**Hand-over after the visit: round plastic cases**

The customer moulds round polypropylene cases in two halves and joins them on hand presses. Wrists and output both suffer. They want a free-standing pneumatic assembly machine that takes stacked halves and delivers joined pairs by itself.

**The work**
- Each half is 84 mm across and 9 mm thick. A joined pair weighs at most 0.1 kg.
- Both kinds come stacked. Separators of the same size lie among the lower halves at known places and must be taken out at the operator's end.
- One filling holds at least 24 pieces of each kind; allow 5 kg a stack. People fill it standing, 700 to 900 mm above the floor.
- Joining takes 10 kN, with the halves in line within 0.6 mm.
- One pair every 6 seconds.
- The cases are visible goods, so no grease may reach them.

**The site**
- Dry factory floor, two shifts, 230 V single phase on a 10 A socket, air at 6 bar.
- Room for 800 mm by 1,200 mm, not counting supply leads. Nothing above 1,200 mm, so that people can see across the line.
- Two people roll it from line to line, so 250 kg at most. It must stand firm when working.
- One stop button must cut drive power and air. Stacks and press must then hold where they are.

**Business**
- Twenty machines a year.
- Selling price about €16,000, so it should cost us no more than €10,000 to build.
- We are a small builder of special machines. At this volume there is no money for moulds or casting patterns, and one fitter puts each machine together.

**Design reasoning**

**What the two halves ask for**

The handling loads are tiny: a disc weighs less than 1 N and a stack 50 N at most. The joining force is 10 kN. I therefore treat this as a light handling machine with a small, stiff press in it, and keep the press force inside the press's own frame.

Twenty-four discs make a stack 216 mm high, which must be fed from the top. That needs room below the working level. I put a deck at 500 mm and the track at 775 mm. The stack guides end between 773 and 795 mm, inside the filling range.

**A straight track, with one nest**

A rotary table is the obvious alternative. Six stops on a 130 mm chord measure only 344 mm over the discs, so it would fit. But it needs six nests, and the stacks would have to rise through it. A straight track needs one hardened nest, and that decides it on cost.

A bar with four grippers steps 130 mm at a time. It goes in 60 mm, grips, indexes, lets go and withdraws. Lower halves start at Y 160, and the upper half is laid on at 420. From 550 the third gripper's leading finger pushes the pair before it onto the nest at 646.5, so nothing has to be gripped under the punch. Sprung pawls stop the pair there. Pressed pairs push each other on, and the fourth gripper takes the last one from 828 to 958.

The index cylinder has a 25 mm bore and gives 295 N at 6 bar. Stopping about 7 kg at 0.3 m/s takes 0.32 J, plus 295 N × 8 mm = 2.4 J from the cylinder. Each shock absorber takes 4 J.

**Stacks that rise 9 mm at a time**

An air cylinder has two good positions, and a stack needs one for every disc. Each lift therefore has a ball screw of 4 mm lead and a stepper motor. At speed, 0.6 N m × 2π × 0.9 / 4 mm gives about 850 N for a 50 N stack. A ball screw can run back, so the motor has a brake. The 250 mm travel serves 27 discs. A fibre sensor stops the top one 0.5 mm above the track.

**Three equal arms**

The front arm removes separators, the middle one lays upper halves and the rear one unloads. All three move 130 mm between the same two lines, so one guided cylinder of 12 mm bore serves them all. It gives 68 N. Starting 1 kg to 0.3 m/s within 10 mm takes 4.5 N. Servo axes would add programmable positions that nobody needs, at a higher price.

**10 kN beside the track**

Straight from air, 10 kN at 6 bar needs a 146 mm piston, so a 160 mm cylinder. With its air cut it would not hold where it is, as the brief asks. An electric crank with a brake does. Set over the track it would be the simplest press, but its greased slideways would hang above visible goods. I put the crank 138 mm to the left of the track's centre line and take the force under the track with a rocker, which lifts the nest into a sprung punch.

The rocker's arms are 78 and 60 mm. A 15 mm throw moves the ram 30 mm and the nest 30 × 60/78 = 23 mm. At 10 kN on the nest the ram gives 7.7 kN and the pivot carries 17.7 kN. The pivot lies in the plane of the press stand, so the two side moments cancel: 7.7 × 78 = 10 × 60.

A rigid crank press would turn every thickness error into force. Four disc springs behind the punch start at about 6.1 kN and reach 10 kN after 1.1 mm, so 0.1 mm of thickness changes the force by about 0.35 kN. The thickest pair that can enter brings an estimated 13.4 kN, and I size the steel for that:

- The stand is 20 mm S355, 97 mm deep behind its throat. Bending and pull give 73 + 12 = 85 MPa, against a yield of 345 MPa.
- The rocker is quenched and tempered 42CrMo4, 48 × 20 mm. Its weakest place is the 12 mm web beside the nest's slide block: an estimated 125 N m / 476 mm³ = 263 MPa, still to be tested.
- The front crank bearing carries 10.3 × 89.3/42.6 = 21.6 kN, against 28 kN static.

The springs are met about 31° before the end of the stroke, where the lever is 8.8 mm. That asks 4.7 kN × 8.8 mm = 41 N m, or an estimated 46 to 63 N m with friction. The 250 W motor gives 1.7 N m × 25 × 2 × 0.79 = 67 N m, and 100 N m for a moment.

The punch is a cup. Its cone gathers the pair and its bore, 84.3 mm at the face, lines up the halves.

**Making twenty a year without patterns**

Ram, cover and gibs are milled from continuous-cast iron bar, which slides well and needs no pattern. Nest and punch are turned from O1, hardened and ground. The crankshaft, eccentric and plunger are turned from 42CrMo4. Lift, arm, track and transfer pieces are mostly milled 6061, with flat shapes where possible. Sheet work is laser-cut and folded: DC01 for the cabinet, 304 for chutes, fences, hood and console.

The cabinet is welded from 40 × 2 mm tube. Its deck is 12 mm steel, 56 kg, and takes the threads for everything above it. At 20 mm it would weigh 93 kg and could bring the machine to about 242 kg, which leaves only 8 kg for the guard.

Screws, bearings, cylinders, grippers, guides, motors, valves and controls are bought.

**Air, wires and the stop**

Most of the controls sit on one plate in the cabinet, wired through slotted ducts. The press inverter sits above its motor. Tubes and leads climb through grommets in the deck. The arms' hoses arch over their heads, and the gripper loom loops down on the right.

The stop button opens a safety relay. That drops two contactors and the inverter's safe torque off, and dumps the air. The two lift brakes and the press brake then fall in.

**Building and reaching it**

The fitter starts with the cabinet, control plate and deck. The press comes next as a finished unit, then the lifts, lowered through the deck. One fitter needs a hoist for the 56 kg deck and the press. Track, chutes, console, transfer and arms follow. The rear track slides in under the punch from behind. In service the controls are reached through a side door that opens 180° and lifts off. Shims under the nest and behind the punch set the level and the spring load.

**Check against the brief**

- Stack of 24: met, each lift takes 27 discs. With 24 lower halves that leaves room for three separators; whether more can lie in a stack is to be asked.
- Stack load of 5 kg: met, 50 N against about 850 N.
- Filling height: met, 773 to 795 mm. The second stack lies under its arm, so it is filled a few discs at a time, with the arm out and about 60 mm of room.
- Separators: they leave by a chute at the front. They fall about 200 mm into it, which is to be tested.
- 10 kN: not met yet. The springs give it on a nominal pair, but the ram's cover holds its end of the link pin only by the friction of two screws. Stainless M8 at about 12 kN each gives 2 × 12 × 0.15 = 3.6 kN, against half the ram's force, 7.7 / 2 = 3.9 kN, so two dowels must carry the cover before release. The press is then to be loaded to 13.4 kN.
- Halves in line within 0.6 mm: not shown. The punch's bore allows 0.45 mm with halves of exactly 84 mm, but 0.6 mm once both are 0.15 mm smaller. The buyer must give their tolerance, and the bore is to be fitted to it and tested.
- 6 seconds: the bar takes 1.7 s with its return and the press 2.1 s, and the arms work meanwhile. That leaves 2.2 s for valve and vacuum delays, which are to be tested. With the guard each filling stops the machine, so a filling is to be timed too.
- Two shifts: wear of pins, slides and pawls is to be tested, and the fatigue of stand and rocker worked out with the notches at their corners.
- No grease: not met yet. The crank and gibs stand beside the track, and the punch runs in a graphite-plugged bush. But the lifts' ball screws turn bare, 22 mm from the stacked cases, and need covers or a dry lubricant. To be tested.
- Floor space: met without the guard, about 700 × 1,045 mm with the casters swung out.
- Height: met without the guard, about 1,040 mm over the hoses.
- Mass: estimated at 180 kg, perhaps 205 kg with all the steel counted, both without the guard; to be weighed.
- Supply: met, 550 W at 230 V, about 4 A of the socket's 10 A, and 6 bar.
- Rolling and standing firm: met by levelling casters for 250 kg each. Stopping the bar pushes the machine with 7 × 0.3² / (2 × 0.008) = 39 N, against some 1,800 N of weight on the feet.
- Stop: power and air are cut, and brakes are to hold stacks and press. The springs turn the press motor back with up to 41 / 50 = 0.8 N m on a nominal pair; its brake's rating is to be checked against that, and tested with the press on its springs. The run-down of crank and bar is to be timed too, as it decides whether the guard's doors need locks. A disc hanging on a cup will drop.
- Cost: not costed. One nest, equal arms, air cylinders and bar stock serve it.

Two weak spots stay open. Joined pairs fall about 250 mm into the outlet at the rear, so marks on these visible goods are to be tested; if any show, the outlet must be raised or lined. The last two pairs of a batch stay on the track until the next batch pushes them on or someone lifts them out; the buyer is to be asked whether that will do. A third bars all use: the press and bar are open, so before anyone runs it the machine needs a clear guard, closed on top too, with doors whose switches open the safety relay. It must pass between the bar and the console, so that the stop button stays in reach; the site leaves it 45 kg and about 50 mm a side, and the machine is to be weighed and costed with it. The model still lacks this guard, the two dowels in the ram's cover and any covers over the lifts' ball screws.

design.py (build123d, millimetres) builds the pieces and their assembly, and ends with product, the parts list, where each made piece names the folder of its shop programs. Its other words: bodies: what moves as one, the first standing still; joins: how the copies of a body hold; joints: a tree, each at 0 in the pose drawn; stops: copies that meet at the end of a range; loops: pins that close a linkage; couples: gears, screws, belts and cables; springs: their two ends; cables: drawn only; order: each copy with the way it comes from, and how far; show: about six seconds of the product at work; bends: pressed aside as the other moves; yearly: how many are made in a year; spec: the ratings, loads, sizes and flows of such a product; drives: what moves each axis; tools: tool points with their payload. Part 1 of 5:

FILE: design.py
"""Pneumatic assembly machine: two stack lifts, three vacuum arms, a walking gripper bar and an eccentric press on a wheeled cabinet."""
import math
from collections import defaultdict
from itertools import cycle

from build123d import *


UP, DOWN, LEFT, RIGHT, FRONT, REAR = (0, 0, 1), (0, 0, -1), (-1, 0, 0), (1, 0, 0), (0, -1, 0), (0, 1, 0)
CUT = Mode.SUBTRACT

# ISO metric screws: coarse pitch, ISO 273 clearance, ISO 4762 head, key and counterbore
PITCH_OF = {3: 0.5, 4: 0.7, 5: 0.8, 6: 1, 8: 1.25, 10: 1.5}
CLEARANCE = {3: 3.4, 4: 4.5, 5: 5.5, 6: 6.6, 8: 9, 10: 11}
HEAD_D = {3: 5.5, 4: 7, 5: 8.5, 6: 10, 8: 13, 10: 16}
KEY_AF = {3: 2.5, 4: 3, 5: 4, 6: 5, 8: 6, 10: 8}
SINK_D = {3: 6, 4: 8, 5: 9.5, 6: 11, 8: 14, 10: 17.5}
SINK = {size: size + 0.5 for size in SINK_D}
LEAD_IN, SLIT, RUNNING = 0.5, 1.5, 0.06
TIGHT, SLIP = 0.03, 0.02  # holes for pressed rods are reamed under size, those for pins that pull out over size
BUSH_OVER, BUSH_PLAY = 0.03, 0.08  # a bronze bush comes over size, and its bore closes 0.025 when pressed in
RING_GRIP, NEEDLE_GRIP = 0.01, 0.02  # the seats of the thin ball bearings are k5 and K6, those of the needle bearings m5 and N7

# The work and its stations
PART_D = 84
PART_T = 9
LINE_X, PICK_X, TRACK_Z = 53, -77, 775
FIRST_STATION, STATION_PITCH = 160, 130
STATION = [FIRST_STATION + k * STATION_PITCH for k in range(4)]
FINGER_T, GRIP, JAW_STROKE = 8, 4.5, 5  # a jaw meets the part before its stroke ends
PRESS_Y = STATION[3] + PART_D + FINGER_T + GRIP  # where the third gripper's open finger leaves the pair before it
TAKE_Y = PRESS_Y + 2 * PART_D + FINGER_T + GRIP + 1  # pressed pairs push each other on; the fourth gripper enters just behind the seam and moves only the last
UNLOAD_Y = TAKE_Y + STATION_PITCH

# Cabinet
DECK_W, DECK_T, DECK_Z = 640, 12, 500
DECK_D = 950
TUBE, TUBE_WALL, TUBE_R, FRAME_Z = 40, 2, 3, 84
FRAME_TOP = DECK_Z - DECK_T
BAY_W, BAY_D, BAY_H = DECK_W - 2 * TUBE, DECK_D - 2 * TUBE, FRAME_TOP - FRAME_Z - 2 * TUBE
BAY_Z = (FRAME_Z + FRAME_TOP) / 2
CORNERS = [(sx * (DECK_W - TUBE) / 2, y) for y in (TUBE / 2, DECK_D - TUBE / 2) for sx in (-1, 1)]
PAD, PAD_T, VENT_D = 80, 8, 4  # caster pads, post caps and weld vents
SKIN, SKIN_RECESS = 1.5, 3
CASTER_H, CASTER_HOLES, CASTER_FLANGE, WHEEL_D, WHEEL_TRAIL, CASTER_FOOT = FRAME_Z - PAD_T, 58, 5, 50, 44, -20
CASTER_TURN = [-117, -50, -117, -50]
GLAND_X, GLAND_Z = 166, 179
FLOOR_Z, FLOOR_T = 100, 2
REGULATOR, REGULATOR_HOLES, REGULATOR_OUT, AIR_INLET = (220, 320), [(-22, 30), (22, 30)], 32, (160, 320)  # outside, on the rear panel
DOOR_GAP, DOOR_RIM, HINGE_SPAN, HINGE_R, LOCK_IN, LOCK_D = 3, 15, 200, 5, 42, 19
DOOR_W, DOOR_H = BAY_D - 2 * DOOR_GAP, BAY_H - 2 * DOOR_GAP
STRIKE = (25, 60, 3)
GROMMET_D = 26

# Control gear
GEAR_W, GEAR_D, GEAR_T, GEAR_Y, STANDOFF = 480, 760, 5, 465, 10
GEAR_Z = FLOOR_Z + STANDOFF + GEAR_T
GEAR_SCREWS = [(x, y) for x in (-188, 188) for y in (-320, -25, 360)]
DIN_L, DIN_H, DIN_SCREWS = 360, 7.5, (-170, 0, 170)  # EN 60715 top-hat rail 35 x 7.5
POWER_RAIL, LOGIC_RAIL = (0, -265), (0, -70)
DRIVERS, DRIVER_HOLES = [(0, 100), (130, 100)], 112
MANIFOLD, MANIFOLD_HOLES, VALVES, VALVE_PITCH = (-20, 265), 248, 12, 19
DUCT_W, DUCT_H, DUCT_WALL, DUCT_SLOTS, SIDE_DUCT_X, SIDE_DUCT_L = 40, 40, 1.5, 20, 218, 750
CROSS_DUCT_L, CROSS_DUCTS = 2 * SIDE_DUCT_X - DUCT_W, {"mains": -355, "inputs": -160, "outputs": 10, "coils": 167, "air": 325}
CROSS_DUCT_HOLES, SIDE_DUCT_HOLES = (-150, 150), (-300, 0, 300)
DUCT_SCREWS = [(x, y) for y in CROSS_DUCTS.values() for x in CROSS_DUCT_HOLES] + [(x, y) for x in (-SIDE_DUCT_X, SIDE_DUCT_X) for y in SIDE_DUCT_HOLES]
EARTH_STUDS = [(115, 260, GEAR_Z), (-130, 110, FRAME_TOP)]
STUD_FLANGE, FRAME_EARTH_AT, DOOR_EARTH_AT, PANEL_EARTH_AT = 1, (200, 860), (850, 230), (152, 100)
DUMP_VALVE, DUMP_HOLES, DUMP_SPIGOT_D = (222, 492), (40, 52), 16

# Stack lifts, about the stack's axis on the deck
LIFTS = {"front lift": (LINE_X, STATION[0], 0), "second lift": (PICK_X, STATION[2], 180)}
STACKS = {"front lift": "OOBBBBOOB", "second lift": "BBBBBBOOBOOBB"}  # blue and orange parts, from below
LIFT_TRAVEL, LIFT_AT, LIFT_LEAD = 250, 4, 4
LIFT_BASE_W, LIFT_BASE_Y, LIFT_BASE_T = 92, (-127, 40), 15
LIFT_SCREWS = [(x, y) for x in (-37, 37) for y in (-90, 0)]
SCREW_Y, GUIDE_Y, SCREW_TOP = -70, -108, 335
CAGE_ROD_D, CAGE_PLAY, CAGE_ANGLE, CAGE_ROD_L, SENSOR_ROD_L, LONG_ROD_L = 10, 0.75, 40, 258, 280, 276
CAGE_R = (PART_D + CAGE_ROD_D) / 2 + CAGE_PLAY
CAGE = [(sx * CAGE_R * math.cos(math.radians(CAGE_ANGLE)), sy * CAGE_R * math.sin(math.radians(CAGE_ANGLE))) for sy in (-1, 1) for sx in (-1, 1)]
FEED_OVER = 0.5  # the fibre stops the lift with its top part so far above the track
FIBRE_Z = TRACK_Z + FEED_OVER + PART_T - DECK_Z - LIFT_BASE_T
PLATFORM_T, PLATFORM_D, TONGUE_W, TONGUE_END = 10, 60, 46, -126
PLATFORM_Z = LIFT_BASE_T + LIFT_AT
NUT_FLANGE, NUT_PCD = 8, 32  # SFU1204
STACK_PAD_D, STACK_Z = 56, PLATFORM_Z + PLATFORM_T + NUT_FLANGE  # the stack stands on a pad as high as the nut's flange, which so stays under the fingers
NUT_HOLES = [(NUT_PCD / 2 * math.cos(math.radians(a)), NUT_PCD / 2 * math.sin(math.radians(a))) for a in (30, 150, 210, 330)]
GUIDE_D, ROD_CLAMP_HOLES, ROD_CLAMP_T, ROD_CLAMP_H, ROD_PINCH_Y, ROD_LUG = 12, 36, 10, 15, -12.5, 23
BUSHING_D, BUSHING_L, BUSHING_SEAT, BUSHING_FLANGE, BUSHING_PCD = 21, 57, 12, 6, 32  # LMKP12LUU
BUSHING_HOLES = [(sx * BUSHING_PCD / math.sqrt(8), sy * BUSHING_PCD / math.sqrt(8)) for sx in (-1, 1) for sy in (-1, 1)]
GUIDE_FOOT = BUSHING_SEAT - BUSHING_L - (LIFT_TRAVEL - LIFT_AT)
GUIDE_L = PLATFORM_Z + PLATFORM_T + ROD_CLAMP_H - GUIDE_FOOT
STOP_WASHER_D, STOP_WASHER_T = 17, 4
BEARING_BORE, BEARING_D, BEARING_W, BEARING_RECESS, BEARING_SHOULDER = 10, 26, 8, 2, 22  # 6000
BLOCK_W, BLOCK_H, BLOCK_HOLES, SLEEVE_L = 36, 19, 26, 7
STEPPER_HOLES, MOTOR_POST_D, MOTOR_POST_L = 47.14, 9, 70  # NEMA 23
LIFT_WINDOW = (62, -125, -39)
HOME_SWITCH, HOME_HOLES, HOME_LEAD = (34, -72), 10, (39, -48)

# Arms, about the column's axis on the deck
COLUMN_X, COLUMN_D, COLUMN_L = -193, 25, 412
ARM_STROKE, ARM_Z = LINE_X - PICK_X, 382
ARMS = {"front": (STATION[0], 38), "middle": (STATION[2], ARM_STROKE), "rear": (UNLOAD_Y, 36)}
CLAMP_HOLES, CLAMP_W = 56, 70
FOOT_T, FOOT_H, FOOT_BOSS, FOOT_LUG, FOOT_PINCH_Y = 14, 22, 36, 16, -22.5
CLAMP_H, CLAMP_Z, CLAMP_BACK, CLAMP_EAR, CLAMP_LUG, CLAMP_PINCH_Y = 24, 372, 26, 13, 18, -19.5
ARM_PLATE, ARM_HOLES = (128, 48, 8), (114, 23)
ARM_BODY, ARM_FACE, ARM_RODS, ARM_GAP, END_PLATE_T = (162, 26, 58), 63, 42, 4, 8  # three-rod cylinder, bore 12
ARM_Y = CLAMP_BACK + ARM_PLATE[2] + ARM_BODY[1] / 2
HEAD_BODY, HEAD_Z, HEAD_PLATE_T, HEAD_HOLES, END_HOLES = (18, 42, 70), 354, 8, (28, 55), 20  # twin-rod cylinder, bore 10
HEAD_STROKE = 30
HEAD_END, CUP_ARM_T, CUP_ARM_HOLES, CUP_REACH, CUP_D, CUP_H = -11, 5, 32, 24, 28, 10
CUP_GIVE, CUP_PRESS = 15, 2  # the stem's stroke, and what a part on a stack takes of it; a pair takes 10.5
CUP_DROP = DECK_Z + HEAD_Z - HEAD_STROKE - (TRACK_Z + FEED_OVER + PART_T - CUP_PRESS)
COLUMN_GROMMET = (-18, 48)

# Track, about the line of stations
TRACK_W, TRACK_T, TRACK_Y, TRACK_SEAM, TRACK_JOINT = 86, 10, (205, 1000), 500, 565
TRACK_NECK = (692, 770, 30)
RAMP_DROP, RAMP_ANGLE, NEST_HORN = 3, 30, 16  # the track's lead-in, and where its plates end beside the nest
POST_D, POST_SPAN, POST_Y = 16, 62, (233, 477, 574, 900)
POST_L = TRACK_Z - TRACK_T - DECK_Z
FENCE_JOINT, FENCE_H, FENCE_T, FENCE_SCREW_Y = 585, 12, 2, (240, 400, 506, 517, 560)
# Through the press the fences rise to guide both parts. Sprung pawls stop a pair on the nest, and the one before it a part further on
WALL_T, WALL_H, WALL_Y, WALL_SCREW_Y = 3, 27.5, (607, 770), (592, 682, 790, 880, 980)
PAWL_Y, PAWL_Z, PAWL_W, PAWL_T, PAWL_ANGLE, PAWL_GAP = (PRESS_Y, PRESS_Y + PART_D), TRACK_T + PART_T, 10, 0.5, 25, 0.5
PAWL_ROOT, PAWL_HOLES, PAWL_WINDOW, PAWL_TAIL = -38, (-33, -25), (-1, 29), 6

INDEX_AT, APPROACH = 75, 60
INDEX_SPARE = 5  # the cylinder's stroke past each stop collar, so that the collars set the pitch
GRIPPER_X, GRIPPER_Z, GRIPPER_BODY, GRIPPER_HOLES = 200, 786, (54, 42, 28), [(22, -15), (22, 15)]  # parallel gripper, bore 20
GRIPPER_DOWEL, LOCK_WASHER_T = 42, 0.5
GRIPPER_Y = [y + INDEX_AT for y in (*STATION[:3], TAKE_Y)]  # the fourth gripper is of the same size as the others and in line with them
JAW_Y, JAW_T, JAW_H, JAW_HOLES = 10, 8, 10, (-16, -26)
FINGER_H, FINGER_ROOT, FINGER_PAST = 13, 9, 14
FINGER_LIP, PARTING_PAST, PARTING_TIP = 1.5, 3, 1.5
BAR_X, BAR_W, BAR_T, BAR_Y, EXTENSION_T, EXTENSION_Y = 227, 60, 12, (205, 790), 6, (692, GRIPPER_Y[3] + 24)
EXTENSION_SEAT = GRIPPER_Y[3] - 27  # from here it is stepped down to the bar's level
BAR_TOP = GRIPPER_Z - GRIPPER_BODY[2] / 2
SLIDE_D, SLIDE_Y, SUPPORT_X = 16, (335, 750), (118, 259)
SLIDER_H, SLIDER_HOLES, SUPPORT_H, SUPPORT_HOLES, SUPPORT_L = 19, (34, 36), 27, 38, 16  # SC16UU and SK16
SLIDE_Z, SLIDE_L = BAR_TOP - BAR_T - SLIDER_H, SUPPORT_X[1] - SUPPORT_X[0] + SUPPORT_L
CARRIAGE_X, CARRIAGE_Y, CARRIAGE_T, CARRIAGE_TOP = (105, 268), (310, 785), 10, SLIDE_Z - SUPPORT_H  # it stays behind the stop button
RAIL_X, RAIL_Y, RAIL_L, RAIL_HOLES = 135, 555, 400, range(-180, 181, 60)  # profile rail 15
RUNNER_Y, RUNNER_HOLES, RUNNER_H = (483, 647), (38, 30), 24
RAIL_Z = CARRIAGE_TOP - CARRIAGE_T - RUNNER_H
SOLE_W, SOLE_T, SOLE_Y, SOLE_SCREWS = 40, 10, (-190, 230), (-176, 216)
BEAM_T, BEAM_L, BEAM_H, LEG_Y, LEG_SCREWS = 20, 420, 50, (-35, 195), (-15, 80, 175)
BRACKET, BRACKET_Y, BRACKET_HOLES = (80, 12, 40), (372, 566), 24
INDEX_X, INDEX_Z, ABSORBER_X, ABSORBER_NOSE = 202, RAIL_Z - 25, 172, 26
LUG_X, LUG_T, LUG_SCREWS = (162, 218), 12, (176, 204)
LUG_Y = BRACKET_Y[0] + ABSORBER_NOSE + INDEX_AT + LUG_T / 2
PUSH_X, PUSH_Y, PUSH_BODY, PUSH_HOLES = 202, 555, (85, 42, 28), [(12, -16), (12, 16), (54, -16), (54, 16)]
PUSH_Z, PUSH_LUG_W, PUSH_LUG_HOLES = CARRIAGE_TOP + PUSH_BODY[2] / 2, 28, 14
TRANSFER_GROMMET, INDEX_GROMMET = (260, 330), (250, 660)

# Press, about the crankshaft in the link's middle plane
RAM_X, CRANK_Z = -85, 834
THROW, LINK_L, LINK_T, SIDE_PLAY = 15, 90, 20, 0.2
BIG_END, SMALL_END, SHANK_W = 100, 34, 26
ECCENTRIC_D, BIG_BEARING_D, BIG_BEARING_W, BIG_RACE_D = 70, 90, 10, 77  # two 6814-2RS
PIN_D, PIN_BUSH_D, PIN_L, PIVOT_D, PIVOT_BUSH_D = 16, 20, 44, 25, 30
FLAT_AT, FLAT_L, FLAT_DEPTH, GREASE_D = 14.5, 7, 1, 3  # a set screw on this flat locks each rocker pin
JOURNAL_D, MAIN_BEARING_D, MAIN_BEARING_W, MAIN_RACE_D = 30, 47, 17, 35  # NA4906-2RS
MAIN_SEAT, MAIN_SHOULDER = 17.2, 42  # each outer ring lies between this shoulder and a thrust washer
SEAT_D, COLLAR_D, THRUST_D, THRUST_T = 25, 36, 56, 3
SHAFT_Y, KEY, KEY_Y = (-13.5, 11, 35, 101.2, 137), (8, 7, 20), -1  # end, collar, collar, shoulder, end; DIN 6885 A
PULLEY_KEY, PULLEY_KEY_Y = (*KEY[:2], 32), 119  # DIN 6885 A, nearly as long as the aluminium hub
CAP_D, ECCENTRIC_FRONT = 34, -14
CAP_T, CAP_SINK, TARGET_AT = 31, 19, 23  # a screw head on the cap passes 2 under the top centre switch; turning the cap times it
FRAME_X, FRAME_Y, FRAME_H = (-60, 68), (38, 98), (-166, 66)
FRAME_BOLTS = [(y, z) for y in (58, 84) for z in (-124, -12)]
DOWEL_D, DOWEL_L, FRAME_DOWELS = 8, 30, [(68, -150), (58, 20)]  # they carry the press force in shear
GIB_L, GIB_Z, GIB_FRONT, GIB_SCREW_X, GIB_SCREWS, GIB_NIPPLE = 216, -54, 12, 51, (-90, -30, 30, 90), -53
RAM_W, RAM_FRONT, RAM_TOP, RAM_BOTTOM, RAM_SEAM = 66, -23, 26, -80, -24
WING_W, WING_T, RAM_POCKET, RAM_FOOT_W, FORK_DEPTH = 84, 12, 38, 30, 39  # the ram's slideways, pocket and fork
RAM_BOLTS = [(-25, -4), (25, 10)]
WRIST_Y = (-19.5, 25.5)
CROWN_T, CROWN_FRONT, CROWN_SCREW_Y, HOOD_SCREWS, CROWN_HOLES = 10, -27, 46, [(-48, 68), (48, 68)], [(-52, -7), (52, -7)]
SENSOR_BAR, SENSOR_BAR_HOLES, SENSOR_HOLES = (120, 22, 3), 100, 11
STAND_X, STAND_T, STAND_Y, STAND_TOP = -7, 20, (-47, 184), 913
STAND_BACK, STAND_KNEE = 145, (820, 860)
PRESS_BASE, PRESS_BASE_T = (-55, 105, -52, 198), 15
PRESS_BOLTS, STAND_BOLTS = [(x, y) for x in (-40, 90) for y in (-37, 183)], (62, 95, 128)
STAND_Z = DECK_Z + PRESS_BASE_T
THROAT, PIVOT_Z, FORK, FORK_HOLES, FORK_FLOOR = (48, 560, 645), 600, (42, 50), 35, -30
ROCKER_H, ROCKER_END, SLIDE_BLOCK, ROCKER_WINDOW, WINDOW_R = 48, 30, (28, 24), 40, 4.5
RAM_ARM, NEST_ARM = STAND_X - RAM_X, LINE_X - STAND_X
ROCKER_TILT = math.degrees(math.atan2(THROW, RAM_ARM))
ROCKER_WAY = [math.cos(math.radians(ROCKER_TILT)), 0, -math.sin(math.radians(ROCKER_TILT))]
WRIST_Z, NEST_LIFT = CRANK_Z + THROW - LINK_L, 2 * THROW * NEST_ARM / RAM_ARM
RAM_PIN, PLUNGER_Z = PIVOT_Z + THROW - WRIST_Z, PIVOT_Z - NEST_LIFT / 2
NEST_D, NEST_T, PILOT_D, PILOT_H, ROOT_R, PLUNGER_D = PART_D, 34, 30, 4, 0.5, 40  # the nest is so deep that it never leaves the track's opening
RELIEF_D, RELIEF = 66, 1  # both dies are relieved in the middle, and bear on the rims
SHIM_T, PRESS_IN = 1, 1.1  # shims of 0.5 to 1.5 set the nest flush and the springs' load; a pair lifts the punch by PRESS_IN
PRESS_GIVE = 0.8  # so much of the nest's lift goes into play and into the spring of stand, drive and pair at full force
DIE_POCKET = (15, 9.5, 0.8)  # for the screw's head: across, deep, corner radius
PLUNGER_TOP = round(TRACK_Z - NEST_T - SHIM_T - PLUNGER_Z, 1)
GUIDE_BLOCK, GUIDE_BLOCK_Z, GUIDE_BUSH_D, GUIDE_BLOCK_HOLES = (82, 60, 50), 685, 46, (36, 28)
RIB, RIB_Y, RIB_TOP_HOLES = (95, 20, 48), (-33, 78.5), 22
RIB_BOLTS = {10: -15, 8: 14}  # size and height; the lower one is in tension
RIB_Z = STAND_TOP - RIB[2] / 2
PUNCH_PLATE_W, PUNCH_PLATE_T = 78, 28
PUNCH_PLATE_Z = STAND_TOP - RIB[2] - PUNCH_PLATE_T
# Four disc springs DIN 2093 A 63 in series, 19.6 free: 6.1 kN as fitted, 10 kN on a pair, 13.4 kN on the thickest that can enter
DISCS, DISC_D, DISC_BORE, DISC_T, SPRINGS_H, SPRING_POCKET = 4, 63, 31, 3.5, 18, 16
PUNCH_BUSH_D, PUNCH_FLANGE_T, PUNCH_CAP_D, PUNCH_CAP_T = 36, 3, 44, 8
PUNCH_TOP = PUNCH_PLATE_Z + SPRING_POCKET - SHIM_T - SPRINGS_H
PUNCH_SHANK = PUNCH_PLATE_Z + PUNCH_PLATE_T + PUNCH_FLANGE_T - PUNCH_TOP
PUNCH_H = round(PUNCH_TOP - TRACK_Z - NEST_LIFT - 2 * PART_T + PRESS_IN + PRESS_GIVE, 1)
# The punch is a cup: its cone gathers a pair from 4 off centre, and its drafted bore holds both parts in register
PUNCH_D, DIE_DEPTH, DIE_BORE, DIE_LAND, DIE_MOUTH = 96, 20, (PART_D + 0.3, PART_D + 0.7), 12, 93
SHIELD, SHIELD_HOLES = (98, 10, 63), (10, 34)
MOTOR_AT, MOTOR_HOLES, MOTOR_PLATE, MOTOR_PLATE_T = (-163, -72), 74, (-215, 60, -194, 72), 10
MOTOR_PLATE_SCREWS = [(x, z) for x in (-30, 30) for z in (-100, -150)]
MOTOR_SHAFT_D, MOTOR_KEY, MOTOR_KEY_AT, MOTOR_KEYSEAT, MOTOR_KEYWAY = 15, (5, 5, 25), 23, 4.5, 9.8  # DIN 6885 A
BELT_Y, BELT_W, BELT_PITCH, PULLEY_TEETH = 124, 20, 8, (44, 22)  # HTD 8M
INVERTER_AT, INVERTER_HOLES = (-140, 12), 70
HOOD_X, HOOD_Y, HOOD_R, HOOD_DROP = (-220, 65), (43, 141), 72, 179
GUARD_LIP = 29
PRESS_GROMMET = (-215, 600)

# Chute and console
CHUTE_W, CHUTE_L, CHUTE_T, CHUTE_SLOPE, CHUTE_SIDES, CHUTE_LIP = 100, 265, 1.2, 22, (20, 42), (-22, 492)
CHUTE_X = PICK_X + 3
PROP_W, PROP_T, PROP_AT, PROP_HOLES, PROP_SCREW_Y = 60, 2, 215, 36, 240
OUTLET_L, OUTLET_LIP, OUTLET_PROP_AT, OUTLET_SCREW_Y = 130, (-50, 481), 110, 87  # under the rear arm, from the deck's rear edge
FIBRE_HOLES = [(-48, 100), (-150, 330)]
CONSOLE_X, CONSOLE_Y, CONSOLE_W, CONSOLE_L, CONSOLE_H, CONSOLE_FLAT, CONSOLE_SLOPE = 148, 2, 172, 242, 155, 17, 29
CONSOLE_LOW = CONSOLE_H - (CONSOLE_W - CONSOLE_FLAT) * math.tan(math.radians(CONSOLE_SLOPE))
CONSOLE_LIP, CONSOLE_FOOT, CONSOLE_FOOT_SCREWS, CONSOLE_FOOT_IN, CONSOLE_GROMMET = 18, 40, (40, 120), 30, (215, 150)
PANEL_L, PANEL_SCREWS, PANEL_SCREW_IN = 181, (9, 166), 11
SCREEN_AT, SCREEN_CUTOUT, ROCKER_AT, ROCKER_CUTOUT = (69, 104), (92, 138), (152, 56), (22, 30)
STOP_AT, RED_AT, GREEN_AT, BUTTON_HOLE = (60, 198), (152, 208), (152, 141), 22.3  # IEC 60947 22 mm holes


# ---------------------------------------------------------------- features
HOLES = []  # the hole table of what has been built: place, way, sizes and finish of each hole


def grid(dx, dy, x=0, y=0):
    """The four corners of a hole pattern."""
    return [(x + sx * dx / 2, y + sy * dy / 2) for sx in (-1, 1) for sy in (-1, 1)]


def pair(span, middle=0):
    return middle - span / 2, middle + span / 2


def level(points, z):
    return [(x, y, z) for x, y in points]


def facing(point, way, x_way=None):
    """A place whose z points along way."""
    return Location(Plane(origin=point, x_dir=x_way, z_dir=way))


def block(xs, ys, zs, mode=Mode.ADD):
    with Locations((sum(xs) / 2, sum(ys) / 2, sum(zs) / 2)):
        Box(abs(xs[1] - xs[0]), abs(ys[1] - ys[0]), abs(zs[1] - zs[0]), mode=mode)


def boss(d, points, way, length, mode=Mode.ADD):
    with Locations(*[facing(p, way) for p in points]):
        Cylinder(d / 2, length, align=(Align.CENTER, Align.CENTER, Align.MIN), mode=mode)


def outline(corners):
    """A sketch through corners (u, v), or (u, v, radius) where they are rounded."""
    if sum(a[0] * b[1] - a[1] * b[0] for a, b in zip(corners, corners[1:] + corners[:1])) < 0:
        corners = corners[::-1]
    with BuildSketch() as sketch:
        Polygon(*[c[:2] for c in corners], align=None)
        for u, v, radius in (c for c in corners if len(c) > 2 and c[2]):
            fillet(sketch.vertices().sort_by_distance((u, v, 0))[0], radius)
    return sketch.sketch


def oblong(us, vs, radius=0):
    return [(us[0], vs[0], radius), (us[1], vs[0], radius), (us[1], vs[1], radius), (us[0], vs[1], radius)]


def both_sides(half):
    return half + [(-c[0], *c[1:]) for c in half[::-1]]


def hexagon(flats):
    return [(flats / math.sqrt(3) * math.cos(k * math.pi / 3), flats / math.sqrt(3) * math.sin(k * math.pi / 3)) for k in range(6)]


def wrapped(circles):
    """The sketch that a taut band encloses round circles (u, v, radius), listed anticlockwise."""
    normals = [math.atan2(b[1] - a[1], b[0] - a[0]) - math.acos((a[2] - b[2]) / math.dist(a[:2], b[:2])) for a, b in zip(circles, circles[1:] + circles[:1])]
    on = lambda c, angle: (c[0] + c[2] * math.cos(angle), c[1] + c[2] * math.sin(angle))
    with BuildSketch() as sketch:
        with BuildLine():
            for k, c in enumerate(circles):
                first, last = normals[k - 1], normals[k]
                ThreePointArc(on(c, first), on(c, first + (last - first) % math.tau / 2), on(c, last))
                Line(on(c, last), on(circles[(k + 1) % len(circles)], last))
        make_face()
    return sketch.sketch


def prism(shape, axis, span, mode=Mode.ADD):
    """Extrudes corners or a sketch over span: along z they are (x, y), along y (x, z), along x (y, z)."""
    lo, hi = sorted(span)
    plane = {"z": Plane.XY.offset(lo), "y": Plane.XZ.offset(-hi), "x": Plane.YZ.offset(lo)}[axis]
    extrude(plane * (outline(shape) if isinstance(shape, list) else shape), hi - lo, dir=plane.z_dir, mode=mode)


def spun(profile, place=Location(), mode=Mode.ADD):
    """Revolves corners (radius, z) about the z of place."""
    revolve(place * (Plane.XZ * outline(profile)), Axis.Z.located(place), mode=mode)


def stepped(*lands, edge=LEAD_IN):
    """The profile of a turned piece from its lands (diameter, from, to), with chamfered ends."""
    corners = [(d / 2, z) for d, *ends in lands for z in ends]
    (r0, z0), (r1, z1) = corners[0], corners[-1]
    return [(0, z0), (r0 - edge, z0), (r0, z0 + edge), *corners[1:-1], (r1, z1 - edge), (r1 - edge, z1), (0, z1)]


def folded(line, t, radius):
    """The section of bent sheet that lies to the left of line, with that inside radius."""
    ways = [math.atan2(b[1] - a[1], b[0] - a[0]) for a, b in zip(line, line[1:])]
    near, far = [], []
    for (u, v), before, after in zip(line, ways[:1] + ways, ways + ways[-1:]):
        turn = (after - before + math.pi) % math.tau - math.pi
        reach, across = t / math.cos(turn / 2), before + turn / 2 + math.pi / 2
        radii = (0, 0) if abs(turn) < 1e-6 else (radius + t, radius) if turn > 0 else (radius, radius + t)
        near.append((u, v, radii[0]))
        far.append((u + reach * math.cos(across), v + reach * math.sin(across), radii[1]))
    return near + far[::-1]


def flange(a, b, t, height):
    """Folds a leg up from the edge a to b of a sheet on z = 0, which lies to the left of that edge; inside radius t."""
    along = Vector(*b) - Vector(*a)
    plane = Plane(origin=b, x_dir=(along.Y, -along.X, 0), z_dir=-along)
    extrude(plane * outline(folded([(-t / 2, 0), (2 * t, 0), (2 * t, height)], t, t)), along.length, dir=plane.z_dir)


def hole(d, points, way, depth, blind=False, steps=(), mouth=0, tap=None, fit=False, flat=False):
    """Holes that run along way. steps: wider (diameter, depth); mouth: a 90 degree countersink; tap: (size, pitch, depth); fit: H7."""
    lands = sorted([*steps, *([(tap[0], tap[2])] if tap else []), (d, depth)], reverse=True)
    profile, z = [(0, 0)], 0
    for size, end in lands:
        if end > z:
            profile += [(mouth / 2, 0), (size / 2, (mouth - size) / 2)] if mouth and not z else [(size / 2, z)]
            profile.append((size / 2, z := end))
    profile.append((0, depth + d / 2 * math.tan(math.radians(20)) * (blind and not flat)))
    cutter = revolve(Plane.XZ * outline(profile), Axis.Z, mode=Mode.PRIVATE)
    with Locations(*[facing(p, way) for p in points]):
        add(cutter, mode=CUT)
    HOLES.extend(dict(at=tuple(p), way=tuple(way), d=d, depth=depth, blind=blind, steps=steps, mouth=mouth, tap=tap, fit=fit, flat=flat) for p in points)


def tapped(size, points, way, depth, blind=True, pitch=None, steps=()):
    """Blind threads are drilled three pitches deeper."""
    pitch = pitch or PITCH_OF[size]
    hole(round(size - pitch + 0.01, 1), points, way, depth + 3 * pitch * blind, blind, steps, tap=(size, pitch, depth))


def cleared(size, points, way, depth):
    hole(CLEARANCE[size], points, way, depth)


def counterbored(size, points, way, depth):
    hole(CLEARANCE[size], points, way, depth, steps=[(SINK_D[size], SINK[size])])


def countersunk(size, points, way, depth):
    hole(CLEARANCE[size], points, way, depth, mouth=2.24 * size)  # ISO 10642


def seat(d, points, way, depth, blind=False):
    """A reamed or bored seat with its lead-in."""
    hole(d, points, way, depth, blind, mouth=d + 2 * LEAD_IN, fit=True, flat=True)


def pinch(size, half, y, z, height):
    """The slit and cross screw of a split clamp."""
    tapped(size, [(-half, y, z)], RIGHT, 2 * half, blind=False, steps=[(SINK_D[size], SINK[size]), (CLEARANCE[size], half)])
    block(pair(SLIT), (2 * y, 0), (0, height), CUT)


# ---------------------------------------------------------------- cabinet
def frame_tube(length):
    with BuildPart() as part:
        with BuildSketch():
            RectangleRounded(TUBE, TUBE, TUBE_R)
            RectangleRounded(TUBE - 2 * TUBE_WALL, TUBE - 2 * TUBE_WALL, TUBE_R - TUBE_WALL, mode=CUT)
        extrude(amount=length)
        hole(VENT_D, [(TUBE / 2, 0, length / 2)], LEFT, TUBE_WALL)
    return part.part


def make_corner_post():
    return frame_tube(FRAME_TOP - FRAME_Z - PAD_T)


def make_cross_tube():
    return frame_tube(BAY_W)


def make_side_tube():
    return frame_tube(BAY_D)


def make_post_cap():
    with BuildPart() as part:
        prism(oblong(pair(TUBE), pair(TUBE), TUBE_R), "z", (0, PAD_T))
        tapped(6, [(0, 0, PAD_T)], DOWN, PAD_T, blind=False)
    return part.part


def make_caster_pad():
    with BuildPart() as part:
        prism(oblong(pair(PAD), pair(PAD), TUBE_R), "z", (0, PAD_T))
        tapped(6, level(grid(CASTER_HOLES, CASTER_HOLES), PAD_T), DOWN, PAD_T, blind=False)
    return part.part


def infill(width, height, t):
    prism(oblong(pair(width), pair(height)), "z", (0, t))


def make_front_panel():
    with BuildPart() as part:
        infill(BAY_W, BAY_H, SKIN)
        boss(16.3, [(GLAND_X, GLAND_Z - BAY_Z, 0)], UP, SKIN, CUT)  # M16 gland
    return part.part


def make_rear_panel():
    with BuildPart() as part:
        infill(BAY_W, BAY_H, SKIN)
        with BuildSketch():
            with GridLocations(110, 190, 3, 2):
                with GridLocations(1, 14, 1, 4):
                    SlotOverall(80, 5)  # air in below, out above
        extrude(amount=SKIN, mode=CUT)
        boss(GROMMET_D, [(AIR_INLET[0], AIR_INLET[1] - BAY_Z, 0)], UP, SKIN, CUT)
        boss(CLEARANCE[5], [(REGULATOR[0] + x, REGULATOR[1] + z - BAY_Z, 0) for x, z in REGULATOR_HOLES], UP, SKIN, CUT)
    return part.part


def make_side_panel():
    with BuildPart() as part:
        infill(BAY_D, BAY_H, SKIN)
    return part.part


def make_floor_panel():
    with BuildPart() as part:
        infill(BAY_W, BAY_D, FLOOR_T)
        boss(CLEARANCE[5], [(FRAME_EARTH_AT[0], FRAME_EARTH_AT[1] - DECK_D / 2, 0)], UP, FLOOR_T, CUT)
        hole(7.1, [(x, y + GEAR_Y - DECK_D / 2, FLOOR_T) for x, y in GEAR_SCREWS], DOWN, FLOOR_T)  # M4 clinch standoffs
    return part.part


def make_door():
    with BuildPart() as part:
        face = [c[:2] for c in oblong(pair(DOOR_W - 4 * SKIN), pair(DOOR_H - 4 * SKIN))]
        prism(face, "z", (0, SKIN))
        for a, b in zip(face, face[1:] + face[:1]):
            flange(a, b, SKIN, DOOR_RIM)
        boss(LOCK_D + 0.3, [(DOOR_W / 2 - LOCK_IN, 0, 0)], UP, SKIN, CUT)
    return part.part


def make_door_strike():
    with BuildPart() as part:
        prism([(0, -STRIKE[1] / 2), (STRIKE[0], -STRIKE[1] / 2, 4), (STRIKE[0], STRIKE[1] / 2, 4), (0, STRIKE[1] / 2)], "z", (0, STRIKE[2]))
    return part.part


def make_gear_plate():
    with BuildPart() as part:
        prism(oblong(pair(GEAR_W), pair(GEAR_D), 6), "z", (0, GEAR_T))
        boss(CLEARANCE[4] + 0.5, level(GEAR_SCREWS, 0), UP, GEAR_T, CUT)
        units = [*((at, DRIVER_HOLES) for at in DRIVERS), (MANIFOLD, MANIFOLD_HOLES)]
        spots = [(x + dx, y) for x, y in (POWER_RAIL, LOGIC_RAIL) for dx in DIN_SCREWS] + [(u, y) for (x, y), span in units for u in pair(span, x)]
        tapped(4, level(spots + DUCT_SCREWS, GEAR_T), DOWN, GEAR_T, blind=False)
        cleared(5, [(EARTH_STUDS[0][0], EARTH_STUDS[0][1] - GEAR_Y, GEAR_T)], DOWN, GEAR_T)
    return part.part


def on_lifts(points):
    """Points of a lift's plan, on the deck under both lifts."""
    return [(x + u * (-1 if turn else 1), y + v * (-1 if turn else 1)) for x, y, turn in LIFTS.values() for u, v in points]


COLUMNS = [(COLUMN_X, station - ARM_Y) for station, _ in ARMS.values()]
GROMMETS = [*((x + COLUMN_GROMMET[0], y + COLUMN_GROMMET[1]) for x, y in COLUMNS[:2]), (COLUMN_X + COLUMN_GROMMET[0], COLUMNS[2][1] - COLUMN_GROMMET[1]),
            TRANSFER_GROMMET, INDEX_GROMMET, PRESS_GROMMET, CONSOLE_GROMMET]
TRACK_POSTS = [(x, y) for y in POST_Y for x in pair(POST_SPAN, LINE_X)]
CONSOLE_SCREWS = [(CONSOLE_X + x, CONSOLE_Y + y) for x in CONSOLE_FOOT_SCREWS for y in (CONSOLE_FOOT_IN, CONSOLE_L - CONSOLE_FOOT_IN)]


def make_deck():
    with BuildPart() as part:
        with BuildSketch():
            with Locations((0, DECK_D / 2)):
                RectangleRounded(DECK_W, DECK_D, TUBE_R)
            width, y0, y1 = LIFT_WINDOW
            with Locations(*on_lifts([(0, (y0 + y1) / 2)])):
                RectangleRounded(width, y1 - y0, 4, mode=CUT)
            with Locations(*GROMMETS):
                Circle(GROMMET_D / 2, mode=CUT)
            with Locations(DUMP_VALVE):
                Circle(DUMP_SPIGOT_D / 2, mode=CUT)
        extrude(amount=DECK_T)
        countersunk(6, level(CORNERS, DECK_T), DOWN, DECK_T)
        cleared(5, level(grid(*DUMP_HOLES, *DUMP_VALVE), DECK_T), DOWN, DECK_T)
        hole(8, level(FIBRE_HOLES + on_lifts([HOME_LEAD]), DECK_T), DOWN, DECK_T, mouth=10)
        threads = {5: CONSOLE_SCREWS + [EARTH_STUDS[1][:2]] + [(u, y) for x, y in ((CHUTE_X, PROP_SCREW_Y), (PICK_X, DECK_D - OUTLET_SCREW_Y)) for u in pair(PROP_HOLES, x)],
                   6: on_lifts(LIFT_SCREWS) + [(u, y) for x, y in COLUMNS for u in pair(CLAMP_HOLES, x)],
                   8: TRACK_POSTS + [(RAIL_X, RAIL_Y + y) for y in SOLE_SCREWS],
                   10: [(STAND_X + x, PRESS_Y + y) for x, y in PRESS_BOLTS]}
        for size, spots in threads.items():
            tapped(size, level(spots, DECK_T), DOWN, DECK_T, blind=False)
    return part.part


# ---------------------------------------------------------------- stack lifts
def make_lift_base():
    with BuildPart() as part:
        prism(oblong(pair(LIFT_BASE_W), LIFT_BASE_Y, 2), "z", (0, LIFT_BASE_T))
        counterbored(6, level(LIFT_SCREWS, LIFT_BASE_T), DOWN, LIFT_BASE_T)
        seat(CAGE_ROD_D - TIGHT, level(CAGE, LIFT_BASE_T), DOWN, LIFT_BASE_T)
        tapped(3, [(x, HOME_SWITCH[1], LIFT_BASE_T) for x in pair(HOME_HOLES, HOME_SWITCH[0])], DOWN, 8)
        hole(6, [(*HOME_LEAD, LIFT_BASE_T)], DOWN, LIFT_BASE_T, mouth=8)
        seat(BUSHING_D, [(0, GUIDE_Y, 0)], UP, LIFT_BASE_T)
        hole(BEARING_SHOULDER, [(0, SCREW_Y, 0)], UP, LIFT_BASE_T)
        seat(BEARING_D, [(0, SCREW_Y, 0)], UP, BEARING_RECESS, blind=True)
        tapped(4, level(grid(BLOCK_HOLES, BLOCK_HOLES, 0, SCREW_Y) + [(x, GUIDE_Y + y) for x, y in BUSHING_HOLES], 0), UP, 9.5)
        tapped(5, level(grid(STEPPER_HOLES, STEPPER_HOLES, 0, SCREW_Y), 0), UP, 9.5)
    return part.part


def make_platform():
    with BuildPart() as part:
        with BuildSketch() as plan:
            Circle(PLATFORM_D / 2)
            add(outline(both_sides([(TONGUE_W / 2 - 6, TONGUE_END), (TONGUE_W / 2, TONGUE_END + 6), (TONGUE_W / 2, 0)])))
            fillet(plan.vertices().filter_by_position(Axis.Y, -PLATFORM_D / 2, -1), 10)
        extrude(amount=PLATFORM_T)
        boss(STACK_PAD_D, [(0, 0, PLATFORM_T)], UP, NUT_FLANGE)
        hole(14, [(0, SCREW_Y, PLATFORM_T)], DOWN, PLATFORM_T)
        hole(GUIDE_D + 0.2, [(0, GUIDE_Y, PLATFORM_T)], DOWN, PLATFORM_T)
        tapped(4, [(x, SCREW_Y + y, PLATFORM_T) for x, y in NUT_HOLES], DOWN, PLATFORM_T, blind=False)
        tapped(5, [(x, GUIDE_Y, PLATFORM_T) for x in pair(ROD_CLAMP_HOLES)], DOWN, PLATFORM_T, blind=False)
    return part.part


def make_rod_clamp():
    with BuildPart() as part:
        prism(both_sides([(ROD_LUG, TONGUE_END - GUIDE_Y, 1), (ROD_LUG, 8), (ROD_LUG - 8, 15)]), "z", (0, ROD_CLAMP_T))
        boss(2 * GUIDE_D, [(0, 0, 0)], UP, ROD_CLAMP_H)
        seat(GUIDE_D, [(0, 0, ROD_CLAMP_H)], DOWN, ROD_CLAMP_H)
        cleared(5, [(x, 0, ROD_CLAMP_T) for x in pair(ROD_CLAMP_HOLES)], DOWN, ROD_CLAMP_T)
        pinch(4, ROD_LUG, ROD_PINCH_Y, ROD_CLAMP_T / 2, ROD_CLAMP_H)
    return part.part


def make_guide_rod():
    with BuildPart() as part:
        boss(GUIDE_D, [(0, 0, 0)], UP, GUIDE_L)
        tapped(6, [(0, 0, 0)], UP, 15)
        tapped(6, [(0, 0, GUIDE_L)], DOWN, 15)  # both ends alike
    return part.part


def stud_end(size, length):
    """The lands of a threaded end under z = 0, with its relief."""
    return (size, -length, -2), (size - 1.5 * PITCH_OF[size], -2, 0)


def rod_profile(length):
    return stepped((CAGE_ROD_D, -LIFT_BASE_T, length), edge=1)


STOP_WASHER = stepped((STOP_WASHER_D, 0, STOP_WASHER_T))
SLEEVE = stepped((14, 0, SLEEVE_L), edge=0.3)
MOTOR_POST = stepped(*stud_end(5, 8), (MOTOR_POST_D, 0, MOTOR_POST_L), edge=0.6)
TRACK_POST = stepped(*stud_end(8, 11), (POST_D, 0, POST_L), edge=1)


def make_stop_washer():
    with BuildPart() as part:
        spun(STOP_WASHER)
        cleared(6, [(0, 0, 0)], UP, STOP_WASHER_T)
    return part.part


def make_bearing_sleeve():
    with BuildPart() as part:
        spun(SLEEVE)
        hole(BEARING_BORE + 0.1, [(0, 0, 0)], UP, SLEEVE_L)
    return part.part


def make_bearing_block():
    with BuildPart() as part:
        prism(oblong(pair(BLOCK_W), pair(BLOCK_W), 4), "z", (-BLOCK_H, 0))
        hole(BEARING_SHOULDER, [(0, 0, 0)], DOWN, BLOCK_H)
        seat(BEARING_D, [(0, 0, 0)], DOWN, 2 * BEARING_W - BEARING_RECESS, blind=True)
        cleared(4, level(grid(BLOCK_HOLES, BLOCK_HOLES), 0), DOWN, BLOCK_H)
    return part.part


def make_motor_post():
    with BuildPart() as part:
        spun(MOTOR_POST)
        tapped(4, [(0, 0, MOTOR_POST_L)], DOWN, 10)
        hole(3, [(-MOTOR_POST_D / 2, 0, MOTOR_POST_L - 20)], RIGHT, MOTOR_POST_D)  # for a tommy bar
    return part.part


def make_cage_rod():
    with BuildPart() as part:
        spun(rod_profile(CAGE_ROD_L))
    return part.part


def make_long_cage_rod():
    with BuildPart() as part:
        spun(rod_profile(LONG_ROD_L))
    return part.part


def make_sensor_rod():
    with BuildPart() as part:
        spun(rod_profile(SENSOR_ROD_L))
        tapped(4, [(-CAGE_ROD_D / 2, 0, FIBRE_Z)], RIGHT, CAGE_ROD_D, blind=False)
    return part.part


# ---------------------------------------------------------------- arms
COLUMN = stepped((COLUMN_D, 0, COLUMN_L))


def make_column():
    with BuildPart() as part:
        spun(COLUMN)
    return part.part


def make_column_foot():
    with BuildPart() as part:
        prism(both_sides([(FOOT_LUG, -30, 1), (FOOT_LUG, -12, 4.5), (CLAMP_W / 2, -12, 2), (CLAMP_W / 2, 10), (FOOT_LUG, 20)]), "z", (0, FOOT_T))
        boss(FOOT_BOSS, [(0, 0, 0)], UP, FOOT_H)
        seat(COLUMN_D, [(0, 0, FOOT_H)], DOWN, FOOT_H)
        cleared(6, [(x, 0, FOOT_T) for x in pair(CLAMP_HOLES)], DOWN, FOOT_T)
        pinch(5, FOOT_LUG, FOOT_PINCH_Y, FOOT_T / 2, FOOT_H)
    return part.part


def make_column_clamp():
    with BuildPart() as part:
        ear = CLAMP_BACK - CLAMP_EAR
        prism(both_sides([(CLAMP_LUG, -CLAMP_BACK, 1), (CLAMP_LUG, ear, 4.5), (CLAMP_W / 2, ear), (CLAMP_W / 2, CLAMP_BACK)]), "z", (0, CLAMP_H))
        seat(COLUMN_D, [(0, 0, CLAMP_H)], DOWN, CLAMP_H)
        cleared(6, [(x, CLAMP_BACK, CLAMP_H / 2) for x in pair(CLAMP_HOLES)], FRONT, CLAMP_EAR)
        pinch(5, CLAMP_LUG, CLAMP_PINCH_Y, CLAMP_H / 2, CLAMP_H)
    return part.part


def make_arm_plate():
    with BuildPart() as part:
        length, height, t = ARM_PLATE
        prism(oblong(pair(length), pair(height), 1), "z", (0, t))
        counterbored(4, level(grid(*ARM_HOLES), t), DOWN, t)
        tapped(6, [(x, CLAMP_Z - ARM_Z, t) for x in pair(CLAMP_HOLES)], DOWN, t, blind=False)
    return part.part


def make_head_plate():
    with BuildPart() as part:
        prism(oblong(pair(HEAD_BODY[1]), (4, HEAD_BODY[2] - 4), 1), "z", (0, HEAD_PLATE_T))
        counterbored(4, [(0, z, HEAD_PLATE_T) for z in pair(END_HOLES, ARM_Z - HEAD_Z)], DOWN, HEAD_PLATE_T)
        tapped(3, [(0, z, HEAD_PLATE_T) for z in HEAD_HOLES], DOWN, HEAD_PLATE_T, blind=False)
    return part.part


def make_cup_arm():
    with BuildPart() as part:
        half = [(-8, -20, 1), (8, -20, 1), (8, -9, 4.5), (CUP_REACH + 9, -9, 5)]
        prism(half + [(x, -y, r) for x, y, r in half[::-1]], "z", (0, CUP_ARM_T))
        cleared(3, [(0, y, CUP_ARM_T) for y in pair(CUP_ARM_HOLES)], DOWN, CUP_ARM_T)
        tapped(8, [(CUP_REACH, 0, CUP_ARM_T)], DOWN, CUP_ARM_T, blind=False, pitch=1)
    return part.part


# ---------------------------------------------------------------- track
def make_track_post():
    with BuildPart() as part:
        spun(TRACK_POST)
        tapped(5, [(0, 0, POST_L)], DOWN, 13)
        hole(5, [(-POST_D / 2, 0, 20)], RIGHT, POST_D)  # for a tommy bar
    return part.part


TRACK_NOSE, TRACK_HORN = TRACK_JOINT - TRACK_W / 2, TRACK_JOINT - 20


def track_holes(y0, y1, origin):
    if posts := [(x - LINE_X, y - origin, 0) for x, y in TRACK_POSTS if y0 < y < y1]:
        countersunk(5, posts, DOWN, TRACK_T)
    for x, way in zip(pair(TRACK_W), (RIGHT, LEFT)):
        tapped(3, [(x, y - origin, -TRACK_T / 2) for y in FENCE_SCREW_Y + WALL_SCREW_Y if y0 < y < y1], way, 7)


def make_front_track():
    with BuildPart() as part:
        front, ramp = TRACK_Y[0] - TRACK_SEAM, RAMP_DROP / math.tan(math.radians(RAMP_ANGLE))
        prism([(front, -TRACK_T), (0, -TRACK_T), (0, 0), (front + ramp, 0), (front, -RAMP_DROP)], "x", pair(TRACK_W))
        track_holes(TRACK_Y[0], TRACK_SEAM, TRACK_SEAM)
    return part.part


def make_track_nose():
    with BuildPart() as part:
        with BuildSketch():
            Circle(TRACK_W / 2)
            split(bisect_by=Plane.ZX)
            Rectangle(TRACK_W, TRACK_NOSE - TRACK_SEAM, align=(Align.CENTER, Align.MAX))
        extrude(amount=-TRACK_T)
        track_holes(TRACK_SEAM, TRACK_NOSE, TRACK_NOSE)
    return part.part


def make_press_track():
    with BuildPart() as part:
        block(pair(TRACK_W), (TRACK_HORN - PRESS_Y, -NEST_HORN), (-TRACK_T, 0))
        boss(TRACK_W + 3, [(0, TRACK_NOSE - PRESS_Y, 0)], DOWN, TRACK_T, CUT)
        boss(NEST_D + 1, [(0, 0, 0)], DOWN, TRACK_T, CUT)
        track_holes(TRACK_HORN, PRESS_Y, PRESS_Y)
    return part.part


def make_rear_track():
    with BuildPart() as part:
        half, (y0, y1, neck) = TRACK_W / 2, TRACK_NECK
        side = [(half, PRESS_Y + NEST_HORN, 0), (half, y0, 0), (neck / 2, y0, 9), (neck / 2, y1, 9), (half, y1, 0), (half, TRACK_Y[1], 0)]
        prism(both_sides([(x, y - PRESS_Y, r) for x, y, r in side]), "z", (-TRACK_T, 0))
        boss(NEST_D + 1, [(0, 0, 0)], DOWN, TRACK_T, CUT)
        track_holes(PRESS_Y, TRACK_Y[1], PRESS_Y)
    return part.part


def make_track_fence():
    """About the joint between the two fences."""
    with BuildPart() as part:
        prism(oblong((TRACK_Y[0] - FENCE_JOINT, -0.25), (0, FENCE_H), 1), "z", (0, FENCE_T))
        boss(CLEARANCE[3], [(y - FENCE_JOINT, TRACK_T / 2, 0) for y in FENCE_SCREW_Y], UP, FENCE_T, CUT)
    return part.part

def make_press_fence():
    with BuildPart() as part:
        (y0, y1), end = [y - FENCE_JOINT for y in WALL_Y], TRACK_Y[1] - FENCE_JOINT
        prism([(0.25, 0, 1), (end, 0, 1), (end, FENCE_H, 1), (y1, FENCE_H, 1.5), (y1, WALL_H, 2), (y0, WALL_H, 2), (y0, FENCE_H, 1.5), (0.25, FENCE_H, 1)], "z", (0, WALL_T))
        for y in PAWL_Y:
            prism(oblong([y + u - FENCE_JOINT for u in PAWL_WINDOW], pair(PAWL_W + 1, PAWL_Z), 1), "z", (0, WALL_T), CUT)
        boss(CLEARANCE[3], [(y - FENCE_JOINT, TRACK_T / 2, 0) for y in WALL_SCREW_Y], UP, WALL_T, CUT)
        tapped(3, [(y + u - FENCE_JOINT, PAWL_Z, WALL_T) for y in PAWL_Y for u in PAWL_HOLES], DOWN, WALL_T, blind=False)
    return part.part


def make_pawl():
    """A leaf on the fence's outside, about the middle of the pair that it stops. The next pair pushes that one through: 4 mm aside, 2.8 N, 300 MPa."""
    with BuildPart() as part:
        cos, sin = math.cos(math.radians(PAWL_ANGLE)), math.sin(math.radians(PAWL_ANGLE))
        rim, side = PART_D / 2 + PAWL_GAP, TRACK_W / 2 + WALL_T
        knee, ramp = (rim - side * cos) / sin, (side - rim * cos) / sin + 2
        line = [(PAWL_ROOT, 0), (knee, 0), (knee + ramp * cos, -ramp * sin), (knee + (ramp + PAWL_TAIL) * cos, (PAWL_TAIL - ramp) * sin)]
        prism(folded(line, PAWL_T, 5 * PAWL_T), "y", pair(PAWL_W))
        boss(CLEARANCE[3] - 0.2, [(u, 0, 0) for u in PAWL_HOLES], UP, PAWL_T, CUT)
    return part.part


# ---------------------------------------------------------------- transfer
def make_transfer_sole():
    with BuildPart() as part:
        block(pair(SOLE_W), SOLE_Y, (0, SOLE_T))
        cleared(8, [(0, y, 0) for y in SOLE_SCREWS], UP, SOLE_T)
        countersunk(6, [(0, y, 0) for y in LEG_SCREWS], UP, SOLE_T)
    return part.part


def make_transfer_stand():
    with BuildPart() as part:
        foot, (y0, y1) = DECK_Z + SOLE_T - RAIL_Z, pair(BEAM_L)
        prism([(y0, 0), (y0, -BEAM_H, 3), (LEG_Y[0], -BEAM_H, 20), (LEG_Y[0], foot), (LEG_Y[1], foot), (y1, -BEAM_H), (y1, 0)], "x", pair(BEAM_T))
        cleared(6, [(-BEAM_T / 2, y - RAIL_Y, z) for y in BRACKET_Y for z in pair(BRACKET_HOLES, INDEX_Z - RAIL_Z - 4)], RIGHT, BEAM_T)
        tapped(4, [(0, y, 0) for y in RAIL_HOLES], DOWN, 8)
        tapped(6, [(0, y, foot) for y in LEG_SCREWS], UP, 14)
    return part.part


def make_index_bracket():
    with BuildPart() as part:
        length, t, height = BRACKET
        root = RAIL_X + BEAM_T / 2
        prism([(0, -height / 2 - 4), (length, -height / 2 - 4, 6), (length, height / 2, 6), (0, height / 2)], "y", pair(t))
        hole(22.5, [(INDEX_X - root, t / 2, 0)], FRONT, t)  # ISO 6432 nose
        tapped(10, [(ABSORBER_X - root, t / 2, 0)], FRONT, t, blind=False, pitch=1)
        tapped(6, [(0, 0, z) for z in pair(BRACKET_HOLES, -4)], RIGHT, 13)
    return part.part


def make_index_lug():
    with BuildPart() as part:
        (x0, x1), top = [x - INDEX_X for x in LUG_X], CARRIAGE_TOP - CARRIAGE_T - INDEX_Z
        prism([(x0, -14, 5), (x1, -14, 5), (x1, top), (x0, top)], "y", pair(LUG_T))
        cleared(10, [(0, LUG_T / 2, 0)], FRONT, LUG_T)
        tapped(6, [(x - INDEX_X, 0, top) for x in LUG_SCREWS], DOWN, 13)
    return part.part


RUNNER_SCREWS = [p for y in RUNNER_Y for p in grid(*RUNNER_HOLES, RAIL_X, y)]
SUPPORT_SCREWS = [(x, v) for x in SUPPORT_X for y in SLIDE_Y for v in pair(SUPPORT_HOLES, y)]
PUSH_SCREWS = [(PUSH_X + x, PUSH_Y + y) for x, y in PUSH_HOLES]


def make_carriage():
    with BuildPart() as part:
        own = lambda points: [(x - RAIL_X, y - RAIL_Y, CARRIAGE_T) for x, y in points]
        prism(oblong([x - RAIL_X for x in CARRIAGE_X], [y - RAIL_Y for y in CARRIAGE_Y], 3), "z", (0, CARRIAGE_T))
        countersunk(5, own(RUNNER_SCREWS), DOWN, CARRIAGE_T)
        countersunk(6, own((x, LUG_Y) for x in LUG_SCREWS), DOWN, CARRIAGE_T)
        tapped(5, own(SUPPORT_SCREWS), DOWN, CARRIAGE_T, blind=False)
        tapped(4, own(PUSH_SCREWS), DOWN, CARRIAGE_T, blind=False)
    return part.part


def make_slide_rod():
    with BuildPart() as part:
        with BuildSketch():
            Circle(SLIDE_D / 2)
        extrude(amount=SLIDE_L)
    return part.part


def gripper_seats(stations, t):
    tapped(4, [(GRIPPER_X - BAR_X + u, y + v, t) for y in stations for u, v in GRIPPER_HOLES], DOWN, t, blind=False)
    seat(4 - 0.015, [(GRIPPER_X - BAR_X + GRIPPER_DOWEL, y, t) for y in stations], DOWN, t)


def make_transfer_bar():
    with BuildPart() as part:
        block(pair(BAR_W), (0, BAR_Y[1] - BAR_Y[0]), (0, BAR_T))
        gripper_seats([y - BAR_Y[0] for y in GRIPPER_Y[:3]], BAR_T)
        countersunk(5, level(grid(*SLIDER_HOLES, 0, SLIDE_Y[0] - BAR_Y[0]), BAR_T), DOWN, BAR_T)
        cleared(5, level(grid(*SLIDER_HOLES, 0, SLIDE_Y[1] - BAR_Y[0]), BAR_T), DOWN, BAR_T)
        tapped(5, [(-BAR_W / 2, y, BAR_T / 2) for y in pair(PUSH_LUG_HOLES, PUSH_Y - BAR_Y[0])], RIGHT, 12)
    return part.part


def make_bar_extension():
    """It laps over the bar, and carries the fourth gripper level with the others."""
    with BuildPart() as part:
        t, (lap, step, end) = EXTENSION_T, [y - EXTENSION_Y[0] for y in (BAR_Y[1] + 1, EXTENSION_SEAT, EXTENSION_Y[1])]
        prism([(0, t), (lap, t), (lap, 0), (end, 0), (end, t), (step, t), (step, 2 * t), (0, 2 * t)], "x", pair(BAR_W))
        gripper_seats([GRIPPER_Y[3] - EXTENSION_Y[0]], t)
        countersunk(5, level(grid(*SLIDER_HOLES, 0, SLIDE_Y[1] - EXTENSION_Y[0]), 2 * t), DOWN, t)
    return part.part


def make_approach_lug():
    with BuildPart() as part:
        prism(oblong(pair(PUSH_LUG_W), (-8, BAR_TOP - PUSH_Z), 2), "x", (-LUG_T, 0))
        counterbored(5, [(-LUG_T, 0, 0), *((-LUG_T, y, BAR_TOP - BAR_T / 2 - PUSH_Z) for y in pair(PUSH_LUG_HOLES))], RIGHT, LUG_T)
    return part.part


def finger_blank(past, tip_t):
    """About its jaw, which two lips straddle. Gripping, the hollow lies on the part's rim, and ends so far past its middle."""
    with BuildPart() as part:
        cx, cy, inner, outer = LINE_X + APPROACH - GRIPPER_X, GRIP - JAW_Y, PART_D / 2, PART_D / 2 + FINGER_T
        y0, y1, heel = JAW_T / 2 - FINGER_LIP, JAW_T / 2 + FINGER_ROOT, JAW_HOLES[0] + 5
        throat, shoulder = (cx + math.sqrt(inner ** 2 - (y0 - cy) ** 2), y0), (cx + math.sqrt(outer ** 2 - (y1 - cy) ** 2), y1)
        back, mouth, end = (cx, cy + outer), (cx - past, cy + math.sqrt(inner ** 2 - past ** 2)), cx - FINGER_PAST
        with BuildSketch() as plan:
            with BuildLine():
                Polyline(throat, (heel, y0), (heel, y1), shoulder)
                RadiusArc(shoulder, back, -outer)
                if past < FINGER_PAST:
                    Polyline(back, (end, back[1]), (end, back[1] - tip_t), mouth)
                else:
                    TangentArc(back, (end, mouth[1] + tip_t), tangent=(-1, 0))
                    Line((end, mouth[1] + tip_t), mouth)
                RadiusArc(mouth, throat, inner)
            make_face()
            fillet(plan.vertices().sort_by_distance((*shoulder, 0))[0], 18)
            fillet(plan.vertices().sort_by_distance((*throat, 0))[0], 16)
        extrude(amount=FINGER_H / 2, both=True)
        block((cx, heel), (y0, JAW_T / 2), pair(JAW_H), CUT)
        cleared(4, [(x, JAW_T / 2, 0) for x in JAW_HOLES], REAR, FINGER_ROOT)
    return part.part


def make_finger():
    return finger_blank(FINGER_PAST, 5)


def make_parting_finger():
    """Its straight back passes the waiting pair, and its flared mouth draws the last one away from it."""
    return finger_blank(PARTING_PAST, PARTING_TIP)
